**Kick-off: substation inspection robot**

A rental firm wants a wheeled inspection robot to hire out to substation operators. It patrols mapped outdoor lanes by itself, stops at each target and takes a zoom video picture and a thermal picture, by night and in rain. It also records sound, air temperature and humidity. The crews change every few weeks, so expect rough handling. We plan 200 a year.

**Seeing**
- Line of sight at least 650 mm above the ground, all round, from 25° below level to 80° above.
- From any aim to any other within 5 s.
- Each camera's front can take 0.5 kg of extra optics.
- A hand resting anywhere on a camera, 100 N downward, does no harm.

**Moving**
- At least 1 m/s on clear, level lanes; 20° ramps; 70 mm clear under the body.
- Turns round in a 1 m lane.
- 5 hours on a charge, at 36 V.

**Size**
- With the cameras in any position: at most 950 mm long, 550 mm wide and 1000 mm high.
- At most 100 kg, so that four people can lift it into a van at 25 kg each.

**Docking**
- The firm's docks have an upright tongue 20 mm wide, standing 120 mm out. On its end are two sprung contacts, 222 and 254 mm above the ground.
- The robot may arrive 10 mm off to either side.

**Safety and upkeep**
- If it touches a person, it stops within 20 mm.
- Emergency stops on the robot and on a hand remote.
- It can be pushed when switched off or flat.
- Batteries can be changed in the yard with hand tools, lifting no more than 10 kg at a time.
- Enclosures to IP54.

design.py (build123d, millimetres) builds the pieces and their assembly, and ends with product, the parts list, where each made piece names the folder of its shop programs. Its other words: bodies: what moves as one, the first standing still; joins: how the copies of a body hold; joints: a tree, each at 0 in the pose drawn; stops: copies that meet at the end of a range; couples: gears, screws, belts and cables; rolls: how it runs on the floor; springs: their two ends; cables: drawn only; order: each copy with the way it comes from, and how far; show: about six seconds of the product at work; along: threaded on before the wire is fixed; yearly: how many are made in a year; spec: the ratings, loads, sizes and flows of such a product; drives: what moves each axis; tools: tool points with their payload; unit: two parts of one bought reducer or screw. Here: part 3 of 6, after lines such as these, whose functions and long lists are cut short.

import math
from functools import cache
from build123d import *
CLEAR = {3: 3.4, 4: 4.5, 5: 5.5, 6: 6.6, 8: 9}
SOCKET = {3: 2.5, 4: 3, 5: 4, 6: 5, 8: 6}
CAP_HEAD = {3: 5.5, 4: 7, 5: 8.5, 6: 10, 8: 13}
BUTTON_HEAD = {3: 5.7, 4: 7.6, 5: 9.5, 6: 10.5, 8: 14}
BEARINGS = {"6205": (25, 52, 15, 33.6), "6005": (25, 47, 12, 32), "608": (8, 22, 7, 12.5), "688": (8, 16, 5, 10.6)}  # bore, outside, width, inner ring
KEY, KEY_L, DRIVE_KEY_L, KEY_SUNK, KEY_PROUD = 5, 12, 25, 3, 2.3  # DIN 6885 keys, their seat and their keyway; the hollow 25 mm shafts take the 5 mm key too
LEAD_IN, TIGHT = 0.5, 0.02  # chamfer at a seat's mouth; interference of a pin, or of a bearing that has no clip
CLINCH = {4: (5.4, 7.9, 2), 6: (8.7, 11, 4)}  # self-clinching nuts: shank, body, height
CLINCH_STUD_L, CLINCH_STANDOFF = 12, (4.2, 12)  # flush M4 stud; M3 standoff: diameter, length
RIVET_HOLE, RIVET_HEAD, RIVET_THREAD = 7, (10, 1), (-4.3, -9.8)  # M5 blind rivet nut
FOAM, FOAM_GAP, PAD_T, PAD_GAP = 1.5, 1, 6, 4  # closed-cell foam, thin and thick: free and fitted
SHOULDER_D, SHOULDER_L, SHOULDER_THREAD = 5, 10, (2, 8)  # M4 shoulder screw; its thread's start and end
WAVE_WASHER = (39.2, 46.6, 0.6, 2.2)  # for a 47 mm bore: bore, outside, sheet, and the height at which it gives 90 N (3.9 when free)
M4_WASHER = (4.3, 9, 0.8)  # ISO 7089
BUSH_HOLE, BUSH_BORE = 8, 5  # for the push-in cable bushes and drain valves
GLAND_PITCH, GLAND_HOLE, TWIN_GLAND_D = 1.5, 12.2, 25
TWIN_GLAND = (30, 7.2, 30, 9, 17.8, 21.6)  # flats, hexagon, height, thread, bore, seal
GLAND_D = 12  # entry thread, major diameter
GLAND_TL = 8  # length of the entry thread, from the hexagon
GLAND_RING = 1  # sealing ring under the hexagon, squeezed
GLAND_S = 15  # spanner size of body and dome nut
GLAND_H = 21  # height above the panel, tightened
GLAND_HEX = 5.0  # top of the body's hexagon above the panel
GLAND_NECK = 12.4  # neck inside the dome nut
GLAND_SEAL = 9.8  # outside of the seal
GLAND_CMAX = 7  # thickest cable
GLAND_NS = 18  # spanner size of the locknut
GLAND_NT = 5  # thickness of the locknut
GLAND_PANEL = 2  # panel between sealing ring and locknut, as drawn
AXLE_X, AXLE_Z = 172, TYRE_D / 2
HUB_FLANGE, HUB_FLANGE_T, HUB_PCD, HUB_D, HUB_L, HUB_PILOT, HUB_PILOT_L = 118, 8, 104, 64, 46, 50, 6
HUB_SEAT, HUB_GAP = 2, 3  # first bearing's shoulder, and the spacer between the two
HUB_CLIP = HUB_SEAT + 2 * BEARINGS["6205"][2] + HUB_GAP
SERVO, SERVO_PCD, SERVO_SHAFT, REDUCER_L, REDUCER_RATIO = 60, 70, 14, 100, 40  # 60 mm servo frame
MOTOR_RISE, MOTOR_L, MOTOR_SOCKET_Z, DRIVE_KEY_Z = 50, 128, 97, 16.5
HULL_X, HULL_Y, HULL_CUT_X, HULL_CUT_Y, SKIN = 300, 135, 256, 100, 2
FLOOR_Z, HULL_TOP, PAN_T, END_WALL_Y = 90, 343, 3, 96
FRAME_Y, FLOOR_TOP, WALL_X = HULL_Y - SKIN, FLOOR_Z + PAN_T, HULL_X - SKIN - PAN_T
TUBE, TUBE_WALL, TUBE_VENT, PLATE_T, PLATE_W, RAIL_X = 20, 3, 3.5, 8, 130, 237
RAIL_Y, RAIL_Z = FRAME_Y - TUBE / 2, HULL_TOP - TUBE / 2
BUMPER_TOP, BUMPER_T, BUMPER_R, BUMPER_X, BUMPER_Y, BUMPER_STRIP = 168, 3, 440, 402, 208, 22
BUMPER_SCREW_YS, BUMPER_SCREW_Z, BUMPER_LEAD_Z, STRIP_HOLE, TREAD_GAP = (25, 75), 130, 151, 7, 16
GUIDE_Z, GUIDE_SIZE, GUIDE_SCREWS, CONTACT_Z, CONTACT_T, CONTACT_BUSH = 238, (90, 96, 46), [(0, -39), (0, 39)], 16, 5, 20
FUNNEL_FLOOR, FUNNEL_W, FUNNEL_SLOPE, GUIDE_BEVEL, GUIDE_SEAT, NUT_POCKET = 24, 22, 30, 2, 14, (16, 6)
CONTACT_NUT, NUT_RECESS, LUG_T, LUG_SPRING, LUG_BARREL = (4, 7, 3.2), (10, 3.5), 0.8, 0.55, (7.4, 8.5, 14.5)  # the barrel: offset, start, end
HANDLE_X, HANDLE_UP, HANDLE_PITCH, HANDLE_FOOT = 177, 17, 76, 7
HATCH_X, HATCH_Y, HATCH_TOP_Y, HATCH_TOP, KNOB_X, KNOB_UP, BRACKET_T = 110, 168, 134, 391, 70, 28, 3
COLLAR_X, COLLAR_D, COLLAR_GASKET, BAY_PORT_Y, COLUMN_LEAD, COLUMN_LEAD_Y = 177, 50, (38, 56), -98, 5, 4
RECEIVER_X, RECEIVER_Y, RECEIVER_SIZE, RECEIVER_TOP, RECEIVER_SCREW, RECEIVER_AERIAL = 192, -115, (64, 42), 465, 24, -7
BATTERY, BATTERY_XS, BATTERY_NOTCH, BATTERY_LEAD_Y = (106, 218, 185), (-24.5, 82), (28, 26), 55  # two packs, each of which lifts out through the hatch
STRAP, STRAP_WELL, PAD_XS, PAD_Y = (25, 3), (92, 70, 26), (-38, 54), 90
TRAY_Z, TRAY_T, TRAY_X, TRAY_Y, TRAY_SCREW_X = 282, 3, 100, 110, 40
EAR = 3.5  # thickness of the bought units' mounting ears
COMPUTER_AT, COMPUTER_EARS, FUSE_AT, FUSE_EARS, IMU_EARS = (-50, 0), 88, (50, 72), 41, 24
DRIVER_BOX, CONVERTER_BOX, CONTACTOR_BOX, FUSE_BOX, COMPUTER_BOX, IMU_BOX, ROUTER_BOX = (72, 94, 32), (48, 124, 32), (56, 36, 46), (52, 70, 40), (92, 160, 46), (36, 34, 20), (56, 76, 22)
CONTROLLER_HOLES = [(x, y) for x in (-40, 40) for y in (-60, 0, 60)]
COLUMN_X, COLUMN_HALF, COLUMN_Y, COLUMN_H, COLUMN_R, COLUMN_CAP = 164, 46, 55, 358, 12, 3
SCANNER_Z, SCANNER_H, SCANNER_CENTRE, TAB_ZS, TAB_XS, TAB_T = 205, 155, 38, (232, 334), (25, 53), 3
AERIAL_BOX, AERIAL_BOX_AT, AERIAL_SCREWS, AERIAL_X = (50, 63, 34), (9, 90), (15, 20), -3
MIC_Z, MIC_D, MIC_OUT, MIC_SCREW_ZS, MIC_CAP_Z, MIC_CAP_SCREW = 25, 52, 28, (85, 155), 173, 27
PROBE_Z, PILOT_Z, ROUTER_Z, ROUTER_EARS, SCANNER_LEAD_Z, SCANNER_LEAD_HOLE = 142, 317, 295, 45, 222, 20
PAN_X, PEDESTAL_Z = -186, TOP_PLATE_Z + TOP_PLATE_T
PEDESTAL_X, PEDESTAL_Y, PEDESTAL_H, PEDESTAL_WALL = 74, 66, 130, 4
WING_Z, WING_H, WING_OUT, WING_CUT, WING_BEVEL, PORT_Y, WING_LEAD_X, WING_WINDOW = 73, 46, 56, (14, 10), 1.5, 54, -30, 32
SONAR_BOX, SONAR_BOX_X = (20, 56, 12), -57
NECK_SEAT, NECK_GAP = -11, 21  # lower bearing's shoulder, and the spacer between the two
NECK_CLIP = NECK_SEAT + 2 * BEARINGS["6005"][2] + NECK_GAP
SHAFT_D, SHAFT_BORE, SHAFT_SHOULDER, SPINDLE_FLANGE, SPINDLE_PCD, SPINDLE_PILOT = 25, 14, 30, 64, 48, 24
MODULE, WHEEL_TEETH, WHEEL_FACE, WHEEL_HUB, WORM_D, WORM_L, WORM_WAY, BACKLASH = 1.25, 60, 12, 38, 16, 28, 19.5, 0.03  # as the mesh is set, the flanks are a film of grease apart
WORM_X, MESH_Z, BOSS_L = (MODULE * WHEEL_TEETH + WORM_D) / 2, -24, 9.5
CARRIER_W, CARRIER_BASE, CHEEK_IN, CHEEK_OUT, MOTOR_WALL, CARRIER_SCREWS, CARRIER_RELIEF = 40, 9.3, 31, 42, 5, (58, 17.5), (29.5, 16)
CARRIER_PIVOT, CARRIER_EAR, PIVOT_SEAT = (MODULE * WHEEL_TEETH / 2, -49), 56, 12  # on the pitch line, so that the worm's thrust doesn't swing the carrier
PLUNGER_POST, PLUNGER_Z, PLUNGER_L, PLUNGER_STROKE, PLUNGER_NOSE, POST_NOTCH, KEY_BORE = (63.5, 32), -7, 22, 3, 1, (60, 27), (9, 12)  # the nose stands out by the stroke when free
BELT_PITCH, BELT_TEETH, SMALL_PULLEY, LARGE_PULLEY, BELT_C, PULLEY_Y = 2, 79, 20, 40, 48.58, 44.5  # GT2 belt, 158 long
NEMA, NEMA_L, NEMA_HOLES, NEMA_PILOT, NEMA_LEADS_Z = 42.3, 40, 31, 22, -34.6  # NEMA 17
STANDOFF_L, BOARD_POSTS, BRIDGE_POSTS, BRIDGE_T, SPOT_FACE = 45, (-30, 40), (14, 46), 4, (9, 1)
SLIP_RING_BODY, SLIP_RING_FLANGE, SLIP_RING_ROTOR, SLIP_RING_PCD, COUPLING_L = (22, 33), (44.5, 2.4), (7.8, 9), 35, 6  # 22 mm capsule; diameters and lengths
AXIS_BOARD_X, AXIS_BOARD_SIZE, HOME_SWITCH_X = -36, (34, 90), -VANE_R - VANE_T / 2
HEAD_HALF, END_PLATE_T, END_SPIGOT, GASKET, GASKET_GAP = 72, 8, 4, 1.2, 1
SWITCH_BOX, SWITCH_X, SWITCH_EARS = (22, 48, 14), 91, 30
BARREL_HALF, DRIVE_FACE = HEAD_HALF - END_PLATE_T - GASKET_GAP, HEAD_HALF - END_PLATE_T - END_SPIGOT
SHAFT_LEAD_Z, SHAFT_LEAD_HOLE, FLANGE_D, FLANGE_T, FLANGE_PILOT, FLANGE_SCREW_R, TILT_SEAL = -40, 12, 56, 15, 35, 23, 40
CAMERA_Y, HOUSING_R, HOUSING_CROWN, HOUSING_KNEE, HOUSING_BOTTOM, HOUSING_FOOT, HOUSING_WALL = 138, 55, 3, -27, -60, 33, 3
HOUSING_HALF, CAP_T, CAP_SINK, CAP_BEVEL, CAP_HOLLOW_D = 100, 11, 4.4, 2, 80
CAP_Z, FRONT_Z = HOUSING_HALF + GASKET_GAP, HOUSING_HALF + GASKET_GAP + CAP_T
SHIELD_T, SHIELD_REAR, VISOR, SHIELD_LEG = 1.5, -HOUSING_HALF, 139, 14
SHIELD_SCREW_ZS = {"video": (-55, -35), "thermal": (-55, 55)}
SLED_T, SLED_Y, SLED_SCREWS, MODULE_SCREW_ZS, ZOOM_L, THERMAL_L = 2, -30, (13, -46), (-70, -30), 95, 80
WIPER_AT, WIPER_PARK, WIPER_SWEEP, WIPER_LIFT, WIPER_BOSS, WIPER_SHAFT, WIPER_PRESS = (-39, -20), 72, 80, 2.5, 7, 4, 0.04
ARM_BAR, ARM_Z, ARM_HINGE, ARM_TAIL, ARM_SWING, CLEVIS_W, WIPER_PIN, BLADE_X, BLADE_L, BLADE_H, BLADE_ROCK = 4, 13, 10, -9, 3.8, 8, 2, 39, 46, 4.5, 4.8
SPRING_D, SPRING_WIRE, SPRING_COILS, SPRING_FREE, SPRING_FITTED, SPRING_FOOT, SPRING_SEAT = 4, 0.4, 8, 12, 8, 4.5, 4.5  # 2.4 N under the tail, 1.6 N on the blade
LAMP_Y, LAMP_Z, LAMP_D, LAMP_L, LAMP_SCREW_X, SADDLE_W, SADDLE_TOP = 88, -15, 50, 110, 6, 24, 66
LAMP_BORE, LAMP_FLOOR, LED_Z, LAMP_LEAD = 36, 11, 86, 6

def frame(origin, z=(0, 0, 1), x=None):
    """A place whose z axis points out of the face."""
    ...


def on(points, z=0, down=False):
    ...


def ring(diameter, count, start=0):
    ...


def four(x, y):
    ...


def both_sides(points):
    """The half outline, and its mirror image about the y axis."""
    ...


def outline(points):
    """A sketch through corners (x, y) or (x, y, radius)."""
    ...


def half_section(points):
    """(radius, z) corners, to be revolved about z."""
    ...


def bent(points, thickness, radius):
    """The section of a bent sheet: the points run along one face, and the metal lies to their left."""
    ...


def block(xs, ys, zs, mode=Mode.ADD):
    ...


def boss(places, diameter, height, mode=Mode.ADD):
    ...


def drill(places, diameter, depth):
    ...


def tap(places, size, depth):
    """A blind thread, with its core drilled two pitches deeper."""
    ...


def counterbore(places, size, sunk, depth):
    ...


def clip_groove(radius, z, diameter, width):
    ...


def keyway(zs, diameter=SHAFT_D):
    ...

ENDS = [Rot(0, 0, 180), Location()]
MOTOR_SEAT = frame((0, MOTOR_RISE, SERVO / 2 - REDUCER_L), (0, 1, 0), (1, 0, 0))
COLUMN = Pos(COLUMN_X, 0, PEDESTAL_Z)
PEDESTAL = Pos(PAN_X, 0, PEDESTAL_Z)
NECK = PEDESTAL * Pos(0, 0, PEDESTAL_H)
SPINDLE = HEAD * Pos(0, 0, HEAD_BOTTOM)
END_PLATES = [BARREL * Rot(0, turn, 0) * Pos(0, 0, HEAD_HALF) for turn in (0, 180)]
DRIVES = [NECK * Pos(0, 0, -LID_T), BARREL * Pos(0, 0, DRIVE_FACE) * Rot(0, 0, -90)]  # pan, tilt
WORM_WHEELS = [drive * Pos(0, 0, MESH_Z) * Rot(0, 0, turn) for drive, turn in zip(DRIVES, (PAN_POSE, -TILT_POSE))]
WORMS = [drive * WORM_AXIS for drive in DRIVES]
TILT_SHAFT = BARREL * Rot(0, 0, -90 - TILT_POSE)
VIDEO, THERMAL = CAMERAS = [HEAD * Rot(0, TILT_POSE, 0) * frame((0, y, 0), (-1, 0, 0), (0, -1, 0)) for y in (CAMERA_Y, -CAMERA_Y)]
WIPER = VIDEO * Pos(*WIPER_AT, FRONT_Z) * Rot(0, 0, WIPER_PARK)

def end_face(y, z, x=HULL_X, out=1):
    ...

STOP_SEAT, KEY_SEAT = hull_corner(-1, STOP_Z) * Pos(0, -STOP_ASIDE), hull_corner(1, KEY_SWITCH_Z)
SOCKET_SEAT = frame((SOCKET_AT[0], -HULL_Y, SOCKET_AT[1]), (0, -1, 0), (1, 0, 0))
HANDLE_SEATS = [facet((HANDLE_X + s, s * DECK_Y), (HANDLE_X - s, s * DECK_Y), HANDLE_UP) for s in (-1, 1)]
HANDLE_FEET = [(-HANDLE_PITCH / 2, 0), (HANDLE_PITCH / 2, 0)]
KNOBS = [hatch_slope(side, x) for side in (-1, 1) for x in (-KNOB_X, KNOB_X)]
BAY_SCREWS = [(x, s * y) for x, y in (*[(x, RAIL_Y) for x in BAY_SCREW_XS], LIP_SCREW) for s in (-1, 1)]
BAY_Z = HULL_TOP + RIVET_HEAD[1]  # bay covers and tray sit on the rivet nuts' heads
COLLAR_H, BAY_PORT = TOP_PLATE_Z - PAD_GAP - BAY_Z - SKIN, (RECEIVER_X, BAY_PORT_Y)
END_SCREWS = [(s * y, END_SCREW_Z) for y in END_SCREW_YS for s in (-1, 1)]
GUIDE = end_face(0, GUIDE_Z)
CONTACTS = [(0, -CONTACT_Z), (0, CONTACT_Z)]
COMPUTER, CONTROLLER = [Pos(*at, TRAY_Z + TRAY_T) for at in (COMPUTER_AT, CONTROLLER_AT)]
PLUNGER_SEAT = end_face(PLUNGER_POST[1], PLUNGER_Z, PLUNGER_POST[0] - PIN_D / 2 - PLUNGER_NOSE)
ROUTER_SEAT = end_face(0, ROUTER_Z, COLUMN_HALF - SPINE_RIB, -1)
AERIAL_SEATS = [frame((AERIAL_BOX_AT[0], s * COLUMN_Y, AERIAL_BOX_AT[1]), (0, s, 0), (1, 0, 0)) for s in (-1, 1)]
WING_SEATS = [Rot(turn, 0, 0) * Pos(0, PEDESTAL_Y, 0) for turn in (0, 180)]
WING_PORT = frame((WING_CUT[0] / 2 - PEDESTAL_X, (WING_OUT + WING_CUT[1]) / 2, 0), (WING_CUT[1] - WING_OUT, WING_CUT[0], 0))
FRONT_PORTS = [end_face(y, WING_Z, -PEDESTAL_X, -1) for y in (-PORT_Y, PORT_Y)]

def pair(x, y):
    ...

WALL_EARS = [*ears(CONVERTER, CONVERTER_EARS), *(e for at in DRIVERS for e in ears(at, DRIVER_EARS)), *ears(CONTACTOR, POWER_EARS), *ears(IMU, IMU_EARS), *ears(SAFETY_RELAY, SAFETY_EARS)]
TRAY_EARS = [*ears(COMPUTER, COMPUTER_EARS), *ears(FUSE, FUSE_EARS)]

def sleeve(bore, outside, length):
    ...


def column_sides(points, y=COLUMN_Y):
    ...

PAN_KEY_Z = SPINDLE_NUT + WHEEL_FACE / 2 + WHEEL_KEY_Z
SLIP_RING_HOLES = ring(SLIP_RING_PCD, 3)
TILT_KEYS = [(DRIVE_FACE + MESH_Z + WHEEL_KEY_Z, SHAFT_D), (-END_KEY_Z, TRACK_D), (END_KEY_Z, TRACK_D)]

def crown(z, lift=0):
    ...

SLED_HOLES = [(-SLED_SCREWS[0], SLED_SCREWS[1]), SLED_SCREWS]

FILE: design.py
def sun_shield(side, kind):
    """Rolled over the housing's crown; the front runs out into a visor."""
    outer, low = HOUSING_R + SHIELD_T, HOUSING_CROWN - SHIELD_LEG
    with BuildPart() as shield:
        with BuildSketch(Plane.XY.offset(SHIELD_REAR)):
            with Locations((0, HOUSING_CROWN - HOUSING_R)):
                SlotCenterToCenter(2 * HOUSING_R, 2 * outer, 90)
                SlotCenterToCenter(2 * HOUSING_R, 2 * HOUSING_R, 90, mode=Mode.SUBTRACT)
        extrude(amount=VISOR - SHIELD_REAR + 1)
        side_view = [(low, SHIELD_REAR - 1), (HOUSING_CROWN + outer + 1, SHIELD_REAR - 1), (HOUSING_CROWN + outer + 1, VISOR), (HOUSING_CROWN, VISOR - 17), (low, FRONT_Z)]
        extrude(Plane.YZ * outline(side_view), amount=outer + 1, both=True, mode=Mode.INTERSECT)
        notch = [(0, HOUSING_CROWN), (0, low - 1), (side * 70, low - 1), (side * 70, HOUSING_CROWN + 38)]  # for the tilt flange
        extrude(outline(notch), amount=FLANGE_D / 2 + 1, both=True, mode=Mode.SUBTRACT)
        drill([crown(z, SHIELD_T + 1) for z in SHIELD_SCREW_ZS[kind]], CLEAR[4], SHIELD_T + 2)
        if kind == "video":
            drill([crown(0, SHIELD_T + 1)], BUSH_HOLE, SHIELD_T + 2)
    return shield.part


@cache
def make_video_shield():
    return sun_shield(1, "video")


@cache
def make_thermal_shield():
    return sun_shield(-1, "thermal")


MODULE_FEET = [frame((0, SLED_Y, z), (0, -1, 0), (1, 0, 0)) for z in MODULE_SCREW_ZS]


@cache
def make_camera_sled():
    """Its origin is on the front cap's inner face"""
    with BuildPart() as sled:
        extrude(Plane.YZ * bent([(SLED_Y, -85), (SLED_Y, 0), (SLED_SCREWS[1] - 6, 0)], SLED_T, SLED_T), amount=20, both=True)
        drill(on(SLED_HOLES), CLEAR[3], SLED_T)
        drill([at * Pos(0, 0, SLED_T) for at in MODULE_FEET], CLEAR[3], SLED_T)
    return sled.part


@cache
def make_wiper_hub():
    """Sits on the motor's shaft; the arm hinges in its fork, and the spring stands in its tail."""
    pin = ARM_Z - WIPER_LIFT
    with BuildPart() as hub:
        half = [(ARM_HINGE + 3.5, CLEVIS_W / 2), (5, CLEVIS_W / 2, 3.2), (2.5, 6, 1), (ARM_TAIL - 4, 6, 3)]
        extrude(outline([*half, *[(p[0], -p[1], *p[2:]) for p in reversed(half)]]), amount=WIPER_BOSS)
        block((ARM_HINGE - 3.5, ARM_HINGE + 3.5), (-CLEVIS_W / 2, CLEVIS_W / 2), (WIPER_BOSS, pin + 2.5))
        block((0, 2 * ARM_HINGE), (-ARM_BAR / 2 - 0.1, ARM_BAR / 2 + 0.1), (WIPER_BOSS, 2 * pin), Mode.SUBTRACT)
        drill(on([(0, 0)], WIPER_BOSS), WIPER_SHAFT, WIPER_BOSS)
        drill(on([(ARM_TAIL, 0)], WIPER_BOSS), SPRING_SEAT, WIPER_LIFT + WIPER_BOSS - SPRING_FOOT)
        drill([frame((0, -6, WIPER_BOSS / 2), (0, -1, 0))], 3, 6)
        drill([frame((ARM_HINGE, 0, pin), (0, 1, 0))], WIPER_PIN - TIGHT, CLEVIS_W)
    return hub.part


@cache
def make_wiper_arm():
    """The blade rocks on a pin at its middle, and so lies evenly on the glass."""
    with BuildPart() as arm:
        with BuildSketch() as plan, Locations((ARM_TAIL, 0)):
            Rectangle(BLADE_X + 3 - ARM_TAIL, ARM_BAR, align=(Align.MIN, Align.CENTER))
            Circle(3.5)
            fillet([v for v in plan.vertices() if ARM_TAIL < v.X < 0 and abs(v.Y) > 1], 4)
        extrude(amount=ARM_BAR / 2, both=True)
        drill(on([(ARM_TAIL, 0)], -ARM_BAR / 2, True), SPRING_SEAT, SPRING_FOOT + SPRING_FITTED - ARM_Z + ARM_BAR / 2)
        drill([frame((x, 0, 0), (0, 1, 0)) for x in (ARM_HINGE, BLADE_X)], WIPER_PIN + 0.1, ARM_BAR)
    return arm.part


@cache
def make_wiper_spring():
    return sleeve(SPRING_D - 2 * SPRING_WIRE, SPRING_D, SPRING_FITTED)


@cache
def make_lamp_body():
    r = LAMP_D / 2
    with BuildPart() as body:
        revolve(half_section([(0, 0), (r - 2, 0), (r, 2), (r, LAMP_L - 1), (r - 1, LAMP_L), (22.1, LAMP_L), (22.1, LAMP_L - 4), (20.05, LAMP_L - 4), (20.05, LED_Z), (LAMP_BORE / 2, LED_Z), (LAMP_BORE / 2, LAMP_FLOOR), (0, LAMP_FLOOR)]), Axis.Z)
        tap(on([(-LAMP_SCREW_X, 0), (LAMP_SCREW_X, 0)], down=True), 3, 7)
        drill([frame((0, -r, -LAMP_Z), (0, -1, 0))], LAMP_LEAD, 8)
    return body.part


@cache
def make_lamp_saddle():
    rear, half = SHIELD_SCREW_ZS["video"][0] - 8, SADDLE_W / 2
    with BuildPart() as saddle:
        extrude(Plane.YZ * outline([(55, rear), (SADDLE_TOP, rear, 3), (SADDLE_TOP, LAMP_Z - 6, 5), (LAMP_Y + 7, LAMP_Z - 6, 3), (LAMP_Y + 7, LAMP_Z), (SADDLE_TOP, LAMP_Z), (SADDLE_TOP, 60), (55, 60)]), amount=half, both=True)
        boss(on([(0, HOUSING_CROWN)], rear), 2 * (HOUSING_R + SHIELD_T), 2 * LAMP_L, Mode.SUBTRACT)
        boss(on([(0, LAMP_Y)], LAMP_Z), LAMP_D, LAMP_L, Mode.SUBTRACT)
        top = SADDLE_TOP - HOUSING_CROWN - HOUSING_R
        drill([crown(z, top) for z in SHIELD_SCREW_ZS["video"]], CLEAR[4], top)
        drill([crown(0, top)], LAMP_LEAD, top)
        drill(on([(-LAMP_SCREW_X, LAMP_Y), (LAMP_SCREW_X, LAMP_Y)], LAMP_Z), CLEAR[3], 6)
    return saddle.part


# ---- Standard parts and bought units
@cache
def make_screw(standard, size, length):
    r, cap, button = size / 2, CAP_HEAD[size] / 2, BUTTON_HEAD[size] / 2
    head, socket = {
        "ISO4762": ([(r, 0), (cap, 0), (cap, 0.9 * size), (cap - 0.1 * size, size), (0, size)], SOCKET[size]),
        "ISO7380": ([(r, 0), (button, 0), (button, 0.1 * size), (0.75 * button, 0.38 * size), (0.45 * button, 0.55 * size), (0, 0.55 * size)], 0.65 * size),
        "ISO10642": ([(r, -0.62 * size), (1.12 * size, 0), (0, 0)], 0.65 * size),
        "ISO4026": ([(r, 0), (0, 0)], size / 2),
    }[standard]
    with BuildPart() as screw:
        revolve(half_section([(0, -length), (0.8 * r, -length), (r, 0.1 * size - length), *head]), Axis.Z)
        with BuildSketch(Plane.XY.offset(head[-1][1])):
            RegularPolygon(socket / 2, 6, major_radius=False)
        extrude(amount=-0.4 * size, mode=Mode.SUBTRACT)
    return screw.part


def revolved(points):
    with BuildPart() as part:
        revolve(half_section(points), Axis.Z)
    return part.part


@cache
def make_tapping_screw(size, length):
    r, head, top = size / 2, 0.95 * size, 0.83 * size
    return revolved([(0, -length), (0.2 * r, -length), (r, 0.8 * size - length), (r, 0), (head, 0), (head, 0.48 * size), (0.62 * size, top), (0, top)])


@cache
def make_nut(size, flats, height):
    with BuildPart() as nut:
        with BuildSketch():
            RegularPolygon(flats / 2, 6, major_radius=False)
            Circle(size / 2, mode=Mode.SUBTRACT)
        extrude(amount=height)
    return nut.part


@cache
def make_clinch_nut(size):
    shank, body, height = CLINCH[size]
    return revolved([(size / 2, -0.9), (shank / 2, -0.9), (shank / 2, 0), (body / 2, 0), (body / 2, height), (size / 2, height)])


@cache
def make_clinch_stud():
    """Its head lies flush in the sheet."""
    return revolved([(0, 0), (2, 0), (2, CLINCH_STUD_L - 0.5), (1.5, CLINCH_STUD_L), (0, CLINCH_STUD_L)])


@cache
def make_nylon_nut():
    with BuildPart() as nut:
        add(make_nut(4, 7, 3.2))
        add(revolved([(2, 3.2), (3.3, 3.2), (2.8, 5), (2, 5)]))
    return nut.part


@cache
def make_rivet_nut():
    """As it is once set: its neck is folded into a collar behind the wall."""
    r, (head, thickness), wall = RIVET_HOLE / 2, RIVET_HEAD, -TUBE_WALL
    start, end = RIVET_THREAD
    return revolved([(2.5, end), (r - 0.05, end), (r - 0.05, start), (4.7, start), (4.7, wall), (r, wall), (r, 0), (head / 2, 0), (head / 2, thickness), (2.8, thickness), (2.8, start), (2.5, start)])


@cache
def make_o_ring(bore, cord):
    with BuildPart() as o_ring:
        Torus((bore + cord) / 2, cord / 2)
    return o_ring.part


@cache
def make_pin(diameter, length):
    c = diameter / 10
    return revolved([(0, 0), (diameter / 2 - c, 0), (diameter / 2, c), (diameter / 2, length - c), (diameter / 2 - c, length), (0, length)])


@cache
def make_shoulder_screw():
    r, (neck, tip), top = SHOULDER_D / 2 - 0.015, SHOULDER_THREAD, SHOULDER_L + 4
    with BuildPart() as screw:
        revolve(half_section([(0, -tip), (1.6, -tip), (2, 0.4 - tip), (2, -neck), (1.5, -neck), (1.5, 0), (r, 0), (r, SHOULDER_L), (4.5, SHOULDER_L), (4.5, top - 0.4), (4.1, top), (0, top)]), Axis.Z)
        with BuildSketch(Plane.XY.offset(top)):
            RegularPolygon(1.25, 6, major_radius=False)
        extrude(amount=-2, mode=Mode.SUBTRACT)
    return screw.part

@cache
def make_plunger_body():
    with BuildPart() as body:
        revolve(half_section([(0, -PLUNGER_L), (3.2, -PLUNGER_L), (4, 0.8 - PLUNGER_L), (4, -0.8), (3.2, 0), (1.8, 0), (1.8, -1.2), (2.39, -1.2), (2.39, -16.6), (0, -16.6)]), Axis.Z)
        with BuildSketch(Plane.XY.offset(-PLUNGER_L)):
            RegularPolygon(1.25, 6, major_radius=False)
        extrude(amount=2.5, mode=Mode.SUBTRACT)
    return body.part


@cache
def make_plunger_pin():
    return revolved([(0, -2.82), (2.31, -2.82), (2.31, -1.2), (1.75, -1.2), (1.75, PLUNGER_STROKE, 1.47), (0, PLUNGER_STROKE)])


@cache
def make_wave_washer():
    bore, outside, sheet, height = WAVE_WASHER
    wave = lambda d: Edge.make_spline([(x, y, (height - sheet) / 2 * (1 + math.cos(3 * math.atan2(y, x)))) for x, y in ring(d, 36)], periodic=True)
    with BuildPart() as washer:
        extrude(Face.make_surface_from_curves(wave(bore), wave(outside)), amount=sheet, dir=(0, 0, 1))
    return washer.part


@cache
def make_contact_lug():
    offset, start, end = LUG_BARREL
    with BuildPart() as lug:
        boss([Location()], 8, LUG_T)
        block((0, offset - 1), (-2, 2), (0, LUG_T))
        block((offset - 1 - LUG_T, offset - 1), (-2, 2), (0, start + 1))
        boss(on([(offset, 0)], start), 3.8, end - start)
        drill([Pos(0, 0, LUG_T)], M4_WASHER[0], LUG_T)
    return lug.part


@cache
def make_breather():
    r, end = GLAND_D / 2, GLAND_RING - GLAND_TL
    with BuildPart() as breather:
        add(make_nut(GLAND_D, GLAND_NS, GLAND_HEX))
        revolve(half_section([(0, end), (r, end), (r, GLAND_HEX + 1), (8.5, GLAND_HEX + 1), (8.5, GLAND_HEX + 5, 2), (0, GLAND_HEX + 5)]), Axis.Z)
    return breather.part


def gland_helper(s, z, h):
    with BuildPart() as hexagon:
        with Locations((0, 0, z)):
            Cylinder(0.578 * s, h, align=(Align.CENTER, Align.CENTER, Align.MIN))
        chamfer(hexagon.faces().sort_by(Axis.Z)[-1].edges(), 0.05 * s)
        with BuildSketch(Plane.XY.offset(z)):
            RegularPolygon(s / 2, 6, major_radius=False)
        extrude(amount=h, mode=Mode.INTERSECT)
    return hexagon.part


def make_gland_body():
    r, top, end = GLAND_D / 2, 0.66 * GLAND_H, GLAND_RING - GLAND_TL
    with BuildPart() as body:
        add(gland_helper(GLAND_S, GLAND_RING, GLAND_HEX - GLAND_RING))
        with BuildSketch(Plane.XZ):  # entry thread below, neck for the dome nut above
            Polygon((0, end), (r - 0.7, end), (r, end + 0.7), (r, GLAND_RING + 0.5), (GLAND_NECK / 2, GLAND_RING + 0.5), (GLAND_NECK / 2, top), (0, top), align=None)
        revolve(axis=Axis.Z)
        with BuildSketch(Plane.XZ):  # cable bore, and the pocket of the seal
            Polygon((0, -GLAND_TL - 1), (GLAND_CMAX / 2 + 0.4, -GLAND_TL - 1), (GLAND_CMAX / 2 + 0.4, GLAND_HEX), (GLAND_SEAL / 2, GLAND_HEX), (GLAND_SEAL / 2, top + 1), (0, top + 1), align=None)
        revolve(axis=Axis.Z, mode=Mode.SUBTRACT)
    return body.part


def make_gland_seal():
    with BuildPart() as seal:
        with BuildSketch(Plane.XZ):
            Polygon((GLAND_CMAX / 2, GLAND_HEX), (GLAND_SEAL / 2 - 0.05, GLAND_HEX), (GLAND_SEAL / 2 - 0.05, 0.7 * GLAND_H), (GLAND_CMAX / 2 + 0.6, 0.93 * GLAND_H), (GLAND_CMAX / 2, 0.93 * GLAND_H), align=None)
        revolve(axis=Axis.Z)
        with BuildSketch():  # the sealing ring under the hexagon
            Circle(GLAND_S / 2)
            Circle(GLAND_D / 2 + 0.1, mode=Mode.SUBTRACT)
        extrude(amount=GLAND_RING)
    return seal.part


def make_gland_dome_nut():
    low, mouth = GLAND_HEX + 1, GLAND_CMAX / 2 + 0.7
    with BuildPart() as nut:
        add(gland_helper(GLAND_S, low, 0.64 * GLAND_H - low))
        with BuildSketch(Plane.XZ):  # the rounded dome
            with BuildLine():
                Polyline((0, low), (0.48 * GLAND_S, low), (0.48 * GLAND_S, 0.7 * GLAND_H))
                RadiusArc((0.48 * GLAND_S, 0.7 * GLAND_H), (mouth + 0.5, GLAND_H), -0.42 * GLAND_S)
                Polyline((mouth + 0.5, GLAND_H), (0, GLAND_H), (0, low))
            make_face()
        revolve(axis=Axis.Z)
        with BuildSketch(Plane.XZ):  # thread, then the cone that squeezes the seal
            Polygon((0, low - 1), (GLAND_NECK / 2 + 0.05, low - 1), (GLAND_NECK / 2 + 0.05, 0.67 * GLAND_H), (GLAND_SEAL / 2, 0.7 * GLAND_H + 0.1), (mouth, 0.93 * GLAND_H), (mouth, GLAND_H + 1), (0, GLAND_H + 1), align=None)
        revolve(axis=Axis.Z, mode=Mode.SUBTRACT)
    return nut.part


def make_gland_locknut():
    with BuildPart() as nut:
        add(gland_helper(GLAND_NS, GLAND_PANEL, GLAND_NT), rotation=(180, 0, 0))
        Cylinder(GLAND_D / 2 + 0.05, 4 * GLAND_H, mode=Mode.SUBTRACT)
    return nut.part


@cache
def make_twin_gland():
    """Body and dome nut, as tightened."""
    flats, hexagon, height, stem, bore, seal = TWIN_GLAND
    r, dome = TWIN_GLAND_D / 2, 0.48 * flats
    with BuildPart() as gland:
        outside = [(r - 0.7, -stem), (r, 0.7 - stem), (r, hexagon + 1), (dome, hexagon + 1), (dome, height, 0.15 * flats)]
        revolve(half_section([*outside, (bore / 2, height), *clip_groove(bore / 2, hexagon, seal, height / 2)[::-1], (bore / 2, -stem)]), Axis.Z)
        add([make_nut(TWIN_GLAND_D - 1, flats, hexagon), Pos(0, 0, hexagon + 1) * make_nut(TWIN_GLAND_D - 1, flats, height / 3)])
    return gland.part


@cache
def make_twin_gland_seal():
    """Squeezed onto its two leads."""
    _, hexagon, height, _, _, seal = TWIN_GLAND
    with BuildPart() as insert:
        boss([Pos(0, 0, hexagon)], seal, height / 2)
        drill(on(pair(0, COLUMN_LEAD_Y), height), COLUMN_LEAD, height)
    return insert.part


@cache
def make_drain_valve():
    """Its bill hangs under the floor: water parts the lips from inside, and they shut against spray."""
    shank = BUSH_HOLE / 2 + 0.1
    with BuildPart() as valve:
        revolve(half_section([(0, -12), (shank - 0.5, -12), (shank, -PAN_T - 1), (shank, 0), (5, 0), (5, 0.8), (2.8, 0.8), (2.8, -PAN_T - 1), (0, -10)]), Axis.Z)
        extrude(Plane.XZ * outline(both_sides([(0.6, -12), (6, -1), (6, 1)])), amount=6, both=True, mode=Mode.INTERSECT)
    return valve.part


@cache
def make_cable_bush(length):
    shank, bore = BUSH_HOLE / 2 + 0.1, BUSH_BORE / 2
    return revolved([(bore, -length), (shank - 0.2, -length), (shank, 0.4 - length), (shank, 0), (5.5, 0), (5.5, 1.5, 0.7), (bore, 1.5, 0.7)])


@cache
def make_head_grommet():
    """Keeps the slip ring's leads off the edge of the barrel's floor"""
    shank, bore = SPINDLE_PILOT / 2 + 0.3, SHAFT_BORE / 2
    return revolved([(bore, -3.8), (shank - 0.5, -3.8), (shank, -3), (shank, 0), (14, 0), (14, 1.5, 0.7), (bore + 3, 1.5), (bore, -1.5)])


@cache
def make_lock_nut():
    with BuildPart() as nut:
        add(sleeve(SHAFT_D, 38, 7))
        with PolarLocations(19, 4):
            Box(4, 5, 16, mode=Mode.SUBTRACT)
    return nut.part


@cache
def make_standoff():
    with BuildPart() as standoff:
        with BuildSketch():
            RegularPolygon(2.75, 6, major_radius=False)
        extrude(amount=STANDOFF_L)
        boss(on([(0, 0)], -6), 3, 6)
        drill(on([(0, 0)], STANDOFF_L), 3, 7)
    return standoff.part


def ball_row(name, play=0, mode=Mode.ADD):
    bore, outside, width, _ = BEARINGS[name]
    with Locations((0, 0, width / 2)):
        Torus((outside + bore) / 4, 0.15 * (outside - bore) + play, mode=mode)


@cache
def make_inner_ring(name):
    bore, _, width, shoulder = BEARINGS[name]
    with BuildPart() as inner:
        add(sleeve(bore, shoulder, width))
        ball_row(name, 0.1, Mode.SUBTRACT)
    return inner.part


@cache
def make_outer_ring(name):
    """With the balls and seals, which lie a little below its faces."""
    _, outside, width, shoulder = BEARINGS[name]
    inner, lip = shoulder / 2 + 0.1, outside / 2 - 0.28 * (outside - shoulder) / 2
    with BuildPart() as outer:
        revolve(half_section([(inner, 0.3), (lip, 0.3), (lip, 0), (outside / 2, 0), (outside / 2, width), (lip, width), (lip, width - 0.3), (inner, width - 0.3)]), Axis.Z)
        ball_row(name)
    return outer.part


@cache
def make_clip(bore, outside, thickness, opening):
    with BuildPart() as clip:
        add(sleeve(bore, outside, thickness))
        block((0, outside), (-opening / 2, opening / 2), (0, thickness), Mode.SUBTRACT)
    return clip.part


@cache
def make_seal(bore, outside, width=7):
    """Type AS, with a garter spring and a dust lip. The air side is at z = 0, the open side at +z."""
    r, room = bore / 2, (outside - bore) / 2
    case = [(0.93, 0), (1, 0.1), (1, 0.9), (0.93, 1), (0.76, 1), (0.72, 0.95), (0.72, 0.28)]
    lip = [(0.3, 0.28), (0.25, 0.42), (0.3, 0.56), (0.3, 0.76), (0.36, 0.8), (0.36, 0.88), (0.3, 0.95), (0.23, 0.95), (0, 0.72), (0.205, 0.28), (0.22, 0)]
    with BuildPart() as seal:
        with BuildSketch(Plane.XZ):
            add(outline([*[(r + a * room, b * width) for a, b in case], *[(r + a * width, b * width) for a, b in lip]]))
            add(outline([(r + a * width, b * width) for a, b in ((0.25, 0.02), (0.25, 0.2), (0, 0.1), (0, 0.04))]))
            with Locations((r + 0.34 * width, 0.66 * width)):
                Circle(0.07 * width)
        revolve(axis=Axis.Z)
    return seal.part


@cache
def make_key(length):
    with BuildPart() as key:
        with BuildSketch():
            SlotOverall(length, KEY)
        extrude(amount=KEY)
    return key.part


def key_place(z, diameter=SHAFT_D):
    return frame((KEY_SUNK - diameter / 2, 0, z), (-1, 0, 0), (0, 0, 1))


@cache
def make_reducer_case():
    half = SERVO / 2
    with BuildPart() as case:
        with BuildSketch(), Locations((0, 0)):
            RectangleRounded(SERVO, SERVO, 3)
        extrude(amount=-12)
        boss([Location()], HUB_PILOT - 0.03, 3)
        boss(on([(0, 0)], SERVO - REDUCER_L), SERVO - 2, REDUCER_L - SERVO)
        with BuildSketch(Plane(MOTOR_SEAT)):
            RectangleRounded(SERVO, SERVO, 3)
        extrude(amount=-MOTOR_RISE - half)
        drill([Pos(0, 0, 3)], SERVO_SHAFT + 0.1, 84)
        boss([Pos(0, 0, -59.8)], 45, 15, Mode.SUBTRACT)
        drill([MOTOR_SEAT], HUB_PILOT, 3.5)
        drill([MOTOR_SEAT], 20.1, MOTOR_RISE)
        boss([MOTOR_SEAT * Pos(0, 0, -22.2)], 33, 16.4, Mode.SUBTRACT)
        drill([*on(ring(SERVO_PCD, 4, 45)), *[MOTOR_SEAT * at for at in on(ring(SERVO_PCD, 4, 45))]], 5, 11)
    return case.part


@cache
def make_reducer_output():
    with BuildPart() as shaft:
        add(revolved([(0, -80), (SERVO_SHAFT / 2, -80), (SERVO_SHAFT / 2, 29.5), (SERVO_SHAFT / 2 - LEAD_IN, 30), (0, 30)]))
        boss([Pos(0, 0, -59.6)], 44, 14.6)  # planet carrier
        add(key_place(DRIVE_KEY_Z, SERVO_SHAFT) * make_key(DRIVE_KEY_L), mode=Mode.SUBTRACT)
    return shaft.part


@cache
def make_reducer_input():
    """The hub that takes the motor's keyed shaft."""
    with BuildPart() as hub:
        boss([Pos(0, 0, 7.4 - MOTOR_RISE)], 20, MOTOR_RISE - 11.4)
        boss([Pos(0, 0, -22)], 32, 16)
        drill([Location()], SERVO_SHAFT, 32)
        keyway((-32, 0), SERVO_SHAFT)
    return hub.part


@cache
def make_servo_stator():
    """The brake and the encoder are in its tail."""
    corners = on(ring(SERVO_PCD, 4, 45), 8)
    with BuildPart() as motor:
        with BuildSketch():
            RectangleRounded(SERVO, SERVO, 3)
        extrude(amount=MOTOR_L - 22)
        boss(on([(0, 0)], MOTOR_L - 22), 52, 22)
        boss(on([(0, 0)], -3), HUB_PILOT - 0.03, 3)
        boss(corners, 17, MOTOR_L, Mode.SUBTRACT)
        drill(corners, CLEAR[5], 8)
        drill(on([(0, 0)], -3, True), SERVO_SHAFT + 0.1, 94)
        boss([Pos(0, 0, 19.8)], 31, 40.4, Mode.SUBTRACT)
        block((-12, 12), (1 - SERVO / 2, -SERVO / 2 - 13), (MOTOR_SOCKET_Z - 16, MOTOR_SOCKET_Z + 7))  # power, brake and encoder socket
    return motor.part


@cache
def make_servo_rotor():
    with BuildPart() as rotor:
        boss([Pos(0, 0, -30)], SERVO_SHAFT, 120)
        boss([Pos(0, 0, 20)], 30, 40)  # magnets
        block((-SERVO_SHAFT / 2 - 2, 0), (-KEY / 2, KEY / 2), (-28, -8))
    return rotor.part


@cache
def make_eared_unit(width, length, height, reach, fins=0, socket=True):
    """A bought box on a base plate with two ears along y, and a keyed socket on top."""
    with BuildPart() as unit:
        with BuildSketch():
            RectangleRounded(width, 2 * reach + 10, 3)
        extrude(amount=EAR)
        with BuildSketch():
            RectangleRounded(width, length, 2)
        extrude(amount=height)
        drill(on(pair(0, reach), EAR), CLEAR[4], EAR)
        for k in range(fins):
            x = (k - (fins - 1) / 2) * width / (fins + 1)
            block((x - 2, x + 2), (-length / 2, length / 2 - 24), (height - 7, height), Mode.SUBTRACT)
        if socket:
            block((-0.35 * width, 0.35 * width), (length / 2 - 16, length / 2 - 4), (height, height + 6))
    return unit.part


@cache
def make_fuse_box():
    height = FUSE_BOX[2]
    with BuildPart() as box:
        add(make_eared_unit(*FUSE_BOX, FUSE_EARS, socket=False))
        block((9, 25), (-31, 23), (height, height + 6))  # the packs' plugs
        block((-23, 4), (-32, 0), (height, height + 8))  # the fuses' lid
        boss(on([(-10, 17)], height), 26, 5)  # the isolator's knob
        block((-13, -7), (5, 29), (height + 5, height + 16))
    return box.part


@cache
def make_release_switch():
    with BuildPart() as switch:
        block((-6.5, 6.5), (-5.75, 5.75), (0, 10))
        boss([Pos(0, 0, 10)], 6, 8)
        boss([Pos(0, 0, 16) * Rot(0, 12, 0)], 2.8, 12)
    return switch.part


@cache
def make_battery():
    (length, width, height), (notch, deep) = BATTERY, BATTERY_NOTCH
    with BuildPart() as battery:
        with BuildSketch():
            RectangleRounded(length, width, 8)
        extrude(amount=height)
        chamfer(battery.edges().group_by(Axis.Z)[0], 6)  # clears the frame's welds
        block((-STRAP_WELL[0] / 2, STRAP_WELL[0] / 2), (-STRAP_WELL[1] / 2, STRAP_WELL[1] / 2), (height - STRAP_WELL[2], height), Mode.SUBTRACT)
        block((-STRAP_WELL[0] / 2, STRAP_WELL[0] / 2), (-STRAP[0] / 2, STRAP[0] / 2), (height - STRAP[1], height))  # the lifting strap, over the centre of mass
        block((length / 2 - notch, length / 2), (BATTERY_LEAD_Y - 14, BATTERY_LEAD_Y + 14), (height - deep, height), Mode.SUBTRACT)  # the leads leave in this notch
    return battery.part


def panel_body(front, depth):
    """An M16 x 1 body for a 16.2 hole, with the profile that stands in front of the panel."""
    return revolved([(0, -depth), (7, -depth), (7, -12), (8, -12), (8, 0), *front])


@cache
def make_stop_body():
    with BuildPart() as body:
        boss([Location()], 20, 5)
        fillet(body.edges().group_by(Axis.Z)[-1], 1.2)
        boss([Pos(0, 0, -9.5)], 16, 9.5)
        drill([Pos(0, 0, 5)], 13.42, 5)
    return body.part


@cache
def make_stop_head():
    with BuildPart() as head:
        boss([Pos(0, 0, 13)], 30, 14)
        fillet(head.edges().group_by(Axis.Z)[-1], 7)
        fillet(head.edges().group_by(Axis.Z)[0], 1.5)
        boss([Pos(0, 0, 4.2)], 13.12, 20)
        with BuildSketch(Plane.XY.offset(27)):  # arrows that show the way to turn
            for angle, tip in zip((0, 120, 240), ring(11.4, 3)):
                SlotArc(CenterArc((0, 0), 5.7, angle, 60), 1.05)
                with Locations(tip):
                    RegularPolygon(2.1, 3, rotation=angle + 30)
        extrude(amount=-0.7, mode=Mode.SUBTRACT)
    return head.part


@cache
def make_stop_nut():
    with BuildPart() as nut:
        boss([Pos(0, 0, -SKIN - 4)], 20, 4)
        drill(on(ring(20, 12), -SKIN), 2, 4)
        drill([Pos(0, 0, -SKIN)], 16, 4)
    return nut.part


@cache
def make_stop_contacts():
    with BuildPart() as contacts:
        block((-10, 10), (-10, 10), (-15.5, -9.5))
        fillet(contacts.edges().filter_by(Axis.Z), 2)
        for x in (-4.4, 4.4):
            block((x - 4.25, x + 4.25), (-8.9, 8.9), (-28, -15.5))
        with Locations((0, 0, -31)), GridLocations(8.8, 13.32, 2, 2):
            Box(2.8, 0.5, 6)
    return contacts.part


@cache
def make_key_switch():
    with BuildPart() as switch:
        add(panel_body([(11, 0), (11, 3), (9, 6), (0, 6)], 28))
        block((-6, 6), (-1, 1), (2, 6), Mode.SUBTRACT)
    return switch.part


@cache
def make_charging_socket():
    with BuildPart() as socket:
        add(panel_body([(15, 0), (15, 3), (11, 3), (11, 4), (12, 4), (12, 9, 1.5), (0, 9)], 16))
        with BuildSketch(Plane.XY.offset(4)), Locations((22, 0)):  # the cap's tab
            SlotOverall(26, 12)
        extrude(amount=2)
    return socket.part


@cache
def make_star_knob():
    with BuildPart() as knob:
        with BuildSketch(Plane.XY.offset(9)) as star:
            Circle(16.5)
            with PolarLocations(26, 5):
                Circle(12.5, mode=Mode.SUBTRACT)
            fillet(star.vertices(), 2.5)
        extrude(amount=11)
        boss([Location()], 14, 9)
        boss(on([(0, 0)], -12), 6, 12)
    return knob.part


@cache
def make_handle():
    with BuildPart() as handle:
        with BuildSketch(Plane.XZ):
            Ellipse(HANDLE_PITCH / 2 + 8, 26)
            Ellipse(HANDLE_PITCH / 2 - 6, 18.5, mode=Mode.SUBTRACT)
            Rectangle(2 * HANDLE_PITCH, 30, align=(Align.CENTER, Align.MIN), mode=Mode.INTERSECT)
        extrude(amount=7, both=True)
        fillet(handle.edges().filter_by(GeomType.ELLIPSE), 3)
        counterbore(on(HANDLE_FEET, 26), 4, 26 - HANDLE_FOOT, 26)
    return handle.part


@cache
def make_aerial():
    return revolved([(0, -6), (4, -6), (4, 0), (10, 0), (10, 5), (4, 15), (3.5, 38), (1.5, 42), (1.5, 110), (2.6, 112), (2.6, 140), (1.5, 142), (1.5, 182), (2.5, 183), (2.5, 188), (0, 188)])


@cache
def make_short_aerial():
    return revolved([(0, -12), (4, -12), (4, 0), (9, 0), (9, 5), (3.5, 13), (3, 32), (1, 36), (1, 118), (2, 119), (2, 140), (0, 140)])


def plain_box(length, width, height):
    with BuildPart() as box:
        Box(length, width, height, align=(Align.CENTER, Align.CENTER, Align.MIN))
    return box.part


def scanner_plan(start):
    with BuildSketch() as plan:
        with Locations((SCANNER_CENTRE - COLUMN_Y, 0)):
            SlotCenterToCenter(2 * COLUMN_Y, 2 * COLUMN_Y)
        with Locations((start, 0)):
            Rectangle(4 * COLUMN_Y, 4 * COLUMN_Y, align=(Align.MIN, Align.CENTER), mode=Mode.INTERSECT)
    return plan.sketch


SCANNER_HOLES = column_sides([(TAB_XS[1] - COLUMN_HALF, z - SCANNER_Z) for z in TAB_ZS])
SCANNER_RECESS = [(14, 62, 14), (100, 62), (100, SCANNER_H - 7), (14, SCANNER_H - 7, 22)]


@cache
def make_scanner_body():
    with BuildPart() as body:
        extrude(scanner_plan(0), amount=SCANNER_H)
        extrude(Plane.XZ * outline([(-1, 0), (100, 0, 48), (100, SCANNER_H + 1), (-1, SCANNER_H + 1)]), amount=COLUMN_Y + 1, both=True, mode=Mode.INTERSECT)
        extrude(Plane.XZ * outline(SCANNER_RECESS), amount=COLUMN_Y + 1, both=True, mode=Mode.SUBTRACT)
        drill(SCANNER_HOLES, 4, 9)
        with BuildSketch(Plane((83, 0, 17), x_dir=(0, 1, 0), z_dir=(1, 0, -1))):  # the sunken status display
            RectangleRounded(36, 18, 3)
        extrude(amount=8, mode=Mode.SUBTRACT)
    return body.part


@cache
def make_scanner_hood():
    with BuildPart() as hood_part:
        extrude(Plane.XZ * outline(SCANNER_RECESS), amount=COLUMN_Y, both=True)
        extrude(scanner_plan(0), amount=SCANNER_H, mode=Mode.INTERSECT)
        extrude(Plane.XZ * outline([(22, 74, 12), (101, 74), (101, 132), (22, 132, 14)]), amount=COLUMN_Y + 1, both=True, mode=Mode.SUBTRACT)
        with Locations((SCANNER_CENTRE + 6, 0, 103)):
            Cone(28, 28.5, 60)
        with Locations((SCANNER_CENTRE + 16, 0, 103)):
            Cone(31, 37, 60)
    return hood_part.part


@cache
def make_microphone():
    with BuildPart() as microphone:
        r, top = MIC_D / 2, MIC_CAP_Z + 4
        add(Pos(-MIC_OUT, 0) * revolved([(0, MIC_Z), (r - 5, MIC_Z), (r - 3, MIC_Z + 2), (r - 3, 70), (r + 1.5, 72), (r + 1.5, 79), (r, 80), (r, top), (0, top)]))
        block((-10, 0), (-12, 12), (MIC_SCREW_ZS[0] - 8, MIC_SCREW_ZS[1] + 8))
        drill([end_face(0, z, 0) for z in MIC_SCREW_ZS], 4, 8)
    return microphone.part


@cache
def make_probe_base():
    return revolved([(0, -10), (6, -10), (6, 0), (20, 0), (20, 24), (0, 24)])


@cache
def make_probe_cap():
    return revolved([(0, 24), (18, 24), (18, 52, 12), (0, 52)])


@cache
def make_pilot_lamp():
    return revolved([(0, -16), (4, -16), (4, 0), (5.5, 0), (5.5, 4, 3), (0, 4)])


@cache
def make_sonar():
    return revolved([(0, -18), (6, -18), (6, 0), (9, 0), (9, 2), (8, 3), (6, 3), (6, 1.5), (0, 1.5)])


def stepper_slice(top, tall):
    with BuildPart() as part:
        block((-NEMA / 2, NEMA / 2), (-NEMA / 2, NEMA / 2), (top - tall, top))
        chamfer(part.edges().filter_by(Axis.Z), 4.5)
    return part.part


@cache
def make_stepper_caps():
    corners = four(NEMA_HOLES / 2, NEMA_HOLES / 2)
    with BuildPart() as caps:
        add([stepper_slice(0, 8), stepper_slice(9 - NEMA_L, 9)])
        boss([Location()], NEMA_PILOT, 2)
        drill([Pos(0, 0, 2)], 5.2, 9)
        drill([Pos(0, 0, 2)], 9, 0.6)
        drill(on(corners), 3, 4.5)
        drill(on(corners, -NEMA_L, True), (NEMA - NEMA_HOLES) / 2, 1.2)
        with Locations((0, -NEMA / 2, NEMA_LEADS_Z)):
            Box(6.3, 4, 2.7, mode=Mode.SUBTRACT)
    return caps.part


@cache
def make_stepper_stator():
    return stepper_slice(-8, NEMA_L - 17)


@cache
def make_stepper_leads():
    with BuildPart() as leads:
        boss([frame((k * 1.26, 2 - NEMA / 2, NEMA_LEADS_Z), (0, -1, 0)) for k in (-1.5, -0.5, 0.5, 1.5)], 1.2, 14)
    return leads.part


@cache
def make_stepper_shaft():
    with BuildPart() as shaft:
        boss([Pos(0, 0, -6.8)], 5, 30.8)
        chamfer(shaft.edges().group_by(Axis.Z)[-1], 0.3)
        block((-3, 3), (2, 3), (9, 24), Mode.SUBTRACT)
    return shaft.part


@cache
def make_pulley(teeth, bore, flange, hub, screw):
    tip = teeth * BELT_PITCH / (2 * math.pi) - 0.254
    with BuildPart() as pulley:
        with BuildSketch(Plane.XY.offset(8)):
            Circle(tip)
            with PolarLocations(tip, teeth):
                Rectangle(1.5, 1.25, mode=Mode.SUBTRACT)
        extrude(amount=7)
        boss([Location()], hub, 7)
        boss([Pos(0, 0, 7), Pos(0, 0, 15)], flange, 1)
        drill(on([(0, 0)], 16), bore, 16)
        drill([frame((hub / 2, 0, 3.5), (1, 0, 0))], screw, hub / 2)
    return pulley.part


@cache
def make_belt():
    """The large pulley is at the origin, the small one on +x."""
    large, small = [teeth * BELT_PITCH / (2 * math.pi) for teeth in (LARGE_PULLEY, SMALL_PULLEY)]
    lean = math.asin((large - small) / BELT_C)
    run, wrap = BELT_C * math.cos(lean), small * (math.pi - 2 * lean)

    def point(s, out):
        """s along the pitch line from the large pulley's top, and out from it."""
        if s < run:
            return (large + out) * math.sin(lean) + s * math.cos(lean), (large + out) * math.cos(lean) - s * math.sin(lean)
        if s < run + wrap:
            angle = math.pi / 2 - lean - (s - run) / small
            return BELT_C + (small + out) * math.cos(angle), (small + out) * math.sin(angle)
        if s < 2 * run + wrap:
            x, y = point(2 * run + wrap - s - 1e-9, out)
            return x, -y
        angle = lean - math.pi / 2 - (s - 2 * run - wrap) / large
        return (large + out) * math.cos(angle), (large + out) * math.sin(angle)

    with BuildPart() as belt:
        extrude(outline([point(k * BELT_PITCH, 0.4) for k in range(BELT_TEETH)]), amount=3, both=True)
        tooth = ((-0.6, -0.25), (-0.25, -0.9), (0.25, -0.9), (0.6, -0.25))
        extrude(outline([point((k + 0.5) * BELT_PITCH + s, out) for k in range(BELT_TEETH) for s, out in tooth]), amount=3, both=True, mode=Mode.SUBTRACT)
    return belt.part


@cache
def make_home_switch():
    with BuildPart() as switch:
        block((-7, 7), (-3, 3), (0, 10))
        block((-2.5, 2.5), (-3, 3), (2, 10), Mode.SUBTRACT)
    return switch.part


@cache
def make_slip_ring_stator():
    (body, length), (flange, thickness) = SLIP_RING_BODY, SLIP_RING_FLANGE
    with BuildPart() as stator:
        boss([Pos(0, 0, -thickness)], flange, thickness)
        boss([Pos(0, 0, -length)], body, length)
        drill([Location()], SLIP_RING_ROTOR[0] + 0.1, length - 4)
        drill(on(SLIP_RING_HOLES), 5.5, thickness)
    return stator.part


@cache
def make_slip_ring_rotor():
    diameter, proud = SLIP_RING_ROTOR
    with BuildPart() as rotor:
        boss([Pos(0, 0, 5 - SLIP_RING_BODY[1])], diameter, SLIP_RING_BODY[1] - 5 + proud)
    return rotor.part


@cache
def make_rotor_coupling():
    """Turns the slip ring's rotor with the spindle, and spares its bearings any run-out."""
    return sleeve(SLIP_RING_ROTOR[0] - 0.3, SHAFT_BORE + 0.5, COUPLING_L)


def disc(diameter, thickness):
    return revolved([(0, 0), (diameter / 2, 0), (diameter / 2, -thickness), (0, -thickness)])


@cache
def make_camera_module(length, lens):
    """Its origin is on the front cap's inner face."""
    with BuildPart() as module:
        block((-25, 25), (SLED_Y, -SLED_Y), (-length, -16))
        boss([Pos(0, 0, -16)], lens, 20)
        drill([Pos(0, 0, 4)], lens - 8, 3)
        drill(MODULE_FEET, 3, 6)
    return module.part


@cache
def make_wiper_motor():
    return revolved([(0, -CAP_T - 48), (8, -CAP_T - 48), (8, -CAP_T), (5, -CAP_T), (5, 1.5), (2.05, 1.5), (2.05, -20), (0, -20)])


@cache
def make_wiper_shaft():
    with BuildPart() as shaft:
        boss([Pos(0, 0, -19)], WIPER_SHAFT, 19 + WIPER_LIFT + WIPER_BOSS)
        block((-2, 2), (-3, -1.5), (WIPER_LIFT, WIPER_LIFT + WIPER_BOSS), Mode.SUBTRACT)
    return shaft.part


@cache
def make_wiper_blade():
    with BuildPart() as blade:
        extrude(Plane.YZ * outline(both_sides([(0.4, -WIPER_PRESS), (1.8, 3), (1.8, BLADE_H)])), amount=BLADE_L / 2, both=True)
    return blade.part


@cache
def make_blade_holder():
    with BuildPart() as holder:
        block((-BLADE_L / 2, BLADE_L / 2), (-2, 2), (BLADE_H, BLADE_H + 3))
        block((-3, 3), (-CLEVIS_W / 2, CLEVIS_W / 2), (BLADE_H, ARM_Z + 2.5))
        block((-3, 3), (-ARM_BAR / 2 - 0.1, ARM_BAR / 2 + 0.1), (BLADE_H + 3, 2 * ARM_Z), Mode.SUBTRACT)
        drill([frame((0, 0, ARM_Z), (0, 1, 0))], WIPER_PIN - TIGHT, CLEVIS_W)
    return holder.part


@cache
def make_led_module():
    with BuildPart() as module:
        boss([Location()], 40, 17)
        with Locations(*on(ring(21, 3, 30), 17)):
            Cone(3, 8, 8, align=(Align.CENTER, Align.CENTER, Align.MAX), mode=Mode.SUBTRACT)
    return module.part


# ---- Places of the copies
def within(parents, children):
    return [parent * child for parent in parents for child in children]


FLIP = Rot(180, 0, 0)
BUMPER_CENTRES = within(ENDS, [Pos(BUMPER_X - BUMPER_R, 0, BUMPER_TOP - BUMPER_T)])
HUB_BEARINGS = [Pos(0, 0, HUB_SEAT), Pos(0, 0, HUB_CLIP - BEARINGS["6205"][2])]
NECK_BEARINGS = [Pos(0, 0, NECK_SEAT), Pos(0, 0, NECK_CLIP - BEARINGS["6005"][2])]
TILT_SEAT = DRIVE_FACE - HEAD_HALF - BOSS_L
SHAFT_BEARINGS = [*within([NECK], NECK_BEARINGS), END_PLATES[0] * Pos(0, 0, TILT_SEAT), END_PLATES[1] * Pos(0, 0, TILT_SEAT - WAVE_WASHER[3])]  # the last floats on a wave washer
PANEL_SEATS = [SOCKET_SEAT, KEY_SEAT]
HANDLES = within(ENDS, HANDLE_SEATS)
SONARS = [*within([PEDESTAL], FRONT_PORTS), *[PEDESTAL * Pos(0, 0, WING_Z) * seat * WING_PORT for seat in WING_SEATS]]
FRONTS, REARS = within(CAMERAS, [Pos(0, 0, CAP_Z)]), within(CAMERAS, [Rot(0, 180, 0) * Pos(0, 0, CAP_Z)])
LAMP = VIDEO * Pos(0, LAMP_Y, LAMP_Z)
VANES = within(WORM_WHEELS, [Pos(0, 0, -WHEEL_FACE / 2)])
PULLEYS = within(WORMS, [Pos(0, 0, PULLEY_Y)])
MOTOR_PULLEYS = within(PULLEYS, [Pos(0, -BELT_C) * Rot(0, 0, 90)])
AXIS_BOARDS = within(DRIVES, on([(AXIS_BOARD_X, 0)], -STANDOFF_L, True))
BRIDGE = DRIVES[0] * Pos(0, 0, SPOT_FACE[1] - STANDOFF_L)
SLIP_RING = BRIDGE * Pos(0, 0, SLIP_RING_FLANGE[1])
STANDOFFS = [*within(DRIVES, on(pair(*BOARD_POSTS), down=True)), *within(DRIVES[:1], on(pair(*BRIDGE_POSTS), SPOT_FACE[1], True))]
BOARD_STANDOFFS = within([CONTROLLER], on(CONTROLLER_HOLES))
KEYS = [SPINDLE * key_place(PAN_KEY_Z), *[TILT_SHAFT * key_place(*key) for key in TILT_KEYS]]
COLUMN_FRONT = COLUMN * Pos(-COLUMN_HALF, 0)
ROUTER = COLUMN * ROUTER_SEAT
TABS = within([COLUMN], column_sides([(0, z) for z in TAB_ZS]))
AERIAL_BOXES = within([COLUMN], AERIAL_SEATS)
AERIALS = [COLUMN * Pos(AERIAL_BOX_AT[0] + AERIAL_X, s * (COLUMN_Y + AERIAL_BOX[2] / 2 + 2), AERIAL_BOX_AT[1] + AERIAL_BOX[1] / 2) for s in (-1, 1)]
SHORT_AERIAL = Pos(RECEIVER_X + RECEIVER_AERIAL, RECEIVER_Y, RECEIVER_TOP)
PROBE = COLUMN * end_face(0, PROBE_Z, COLUMN_HALF)
SCANNER = COLUMN * Pos(COLUMN_HALF, 0, SCANNER_Z)
CONTACT_SEATS = within([GUIDE], on(CONTACTS, FUNNEL_FLOOR))
# Each contact is clamped to its screw by a nut, and its lug between two more, so that no joint of the circuit bears on the acetal
CONTACT_FLOORS = within([GUIDE], on(CONTACTS, NUT_POCKET[1], True))

LUGS = within(CONTACT_FLOORS, [Pos(0, 0, M4_WASHER[2] + CONTACT_NUT[2])])
CONTACT_NUTS = [*within(CONTACT_SEATS, [FLIP]), *within(LUGS, [FLIP]), *within(LUGS, [Pos(0, 0, LUG_T + LUG_SPRING)])]
CARRIER_SEATS, PLUNGERS = within(DRIVES, on([CARRIER_PIVOT], down=True)), within(DRIVES, [PLUNGER_SEAT])
CARRIER_CLAMPS = within(DRIVES, on(pair(*CARRIER_SCREWS), -CARRIER_BASE, True))
BAY_PORTS, COLUMN_GLAND = within(ENDS, on([BAY_PORT], BAY_Z + SKIN)), Pos(COLLAR_X, 0, PEDESTAL_Z)
RECEIVER_LID = Pos(RECEIVER_X, RECEIVER_Y, RECEIVER_TOP - SKIN)
HEAD_SWITCH = DRIVES[1] * Pos(SWITCH_X, 0) * FLIP
SONAR_INTERFACE = PEDESTAL * Pos(SONAR_BOX_X, 0, PEDESTAL_WALL)
WIPER_PINS = [WIPER * frame((x, 0, ARM_Z), (0, -1, 0), (1, 0, 0)) for x in (ARM_HINGE, BLADE_X)]
WIPER_SPRING = WIPER * Pos(ARM_TAIL, 0, SPRING_FOOT)

BATTERIES = [Pos(x, 0, FLOOR_TOP) * end for x, end in zip(BATTERY_XS, ENDS)]
BAY_ENDS, SILL_Z = [x + s * (BATTERY[0] / 2 + PAD_GAP) for x, s in zip(BATTERY_XS, (-1, 1))], FLOOR_TOP + TUBE / 2
CROSS_TUBE_XS = [-AXLE_X - (PLATE_W - TUBE) / 2, (PLATE_W - TUBE) / 2 - AXLE_X, BAY_ENDS[1] + TUBE / 2, AXLE_X + (PLATE_W - TUBE) / 2]
BATTERY_PADS = [  # what carries each, and its place
    *[("Tray-1", Pos(x, y, TRAY_Z)) for x in PAD_XS for y in (-PAD_Y, PAD_Y)],
    *[(f"Sill-{k}", frame((x, s * (FRAME_Y - TUBE), SILL_Z), (0, s, 0), (1, 0, 0))) for k, s in ((1, -1), (2, 1)) for x in PAD_XS],
    ("Battery stop-1", end_face(0, SILL_Z, BAY_ENDS[0], -1)), ("Lower cross tube-3", end_face(0, SILL_Z, BAY_ENDS[1])),
]
UNIT_EARS = [*WALL_EARS, *TRAY_EARS]
UNIT_STUDS = [*within(WALL_EARS, [Pos(0, 0, -PAN_T)]), *within(TRAY_EARS, [Pos(0, 0, -TRAY_T)])]
HULL_NUTS = within(ENDS, [end_face(y, z, WALL_X, -1) for y, z in END_SCREWS])
WALL_NUTS = [*within(ENDS, [end_face(s * y, BUMPER_SCREW_Z, WALL_X, -1) for y in BUMPER_SCREW_YS for s in (-1, 1)]), *within([GUIDE], on(GUIDE_SCREWS, -SKIN - PAN_T, True))]
KNOB_NUTS = within(KNOBS, [Pos(0, 0, -SKIN - FOAM_GAP - BRACKET_T) * FLIP])
RIVET_NUTS = [*within(ENDS, on(BAY_SCREWS, HULL_TOP)), *on(four(TRAY_SCREW_X, RAIL_Y), HULL_TOP)]
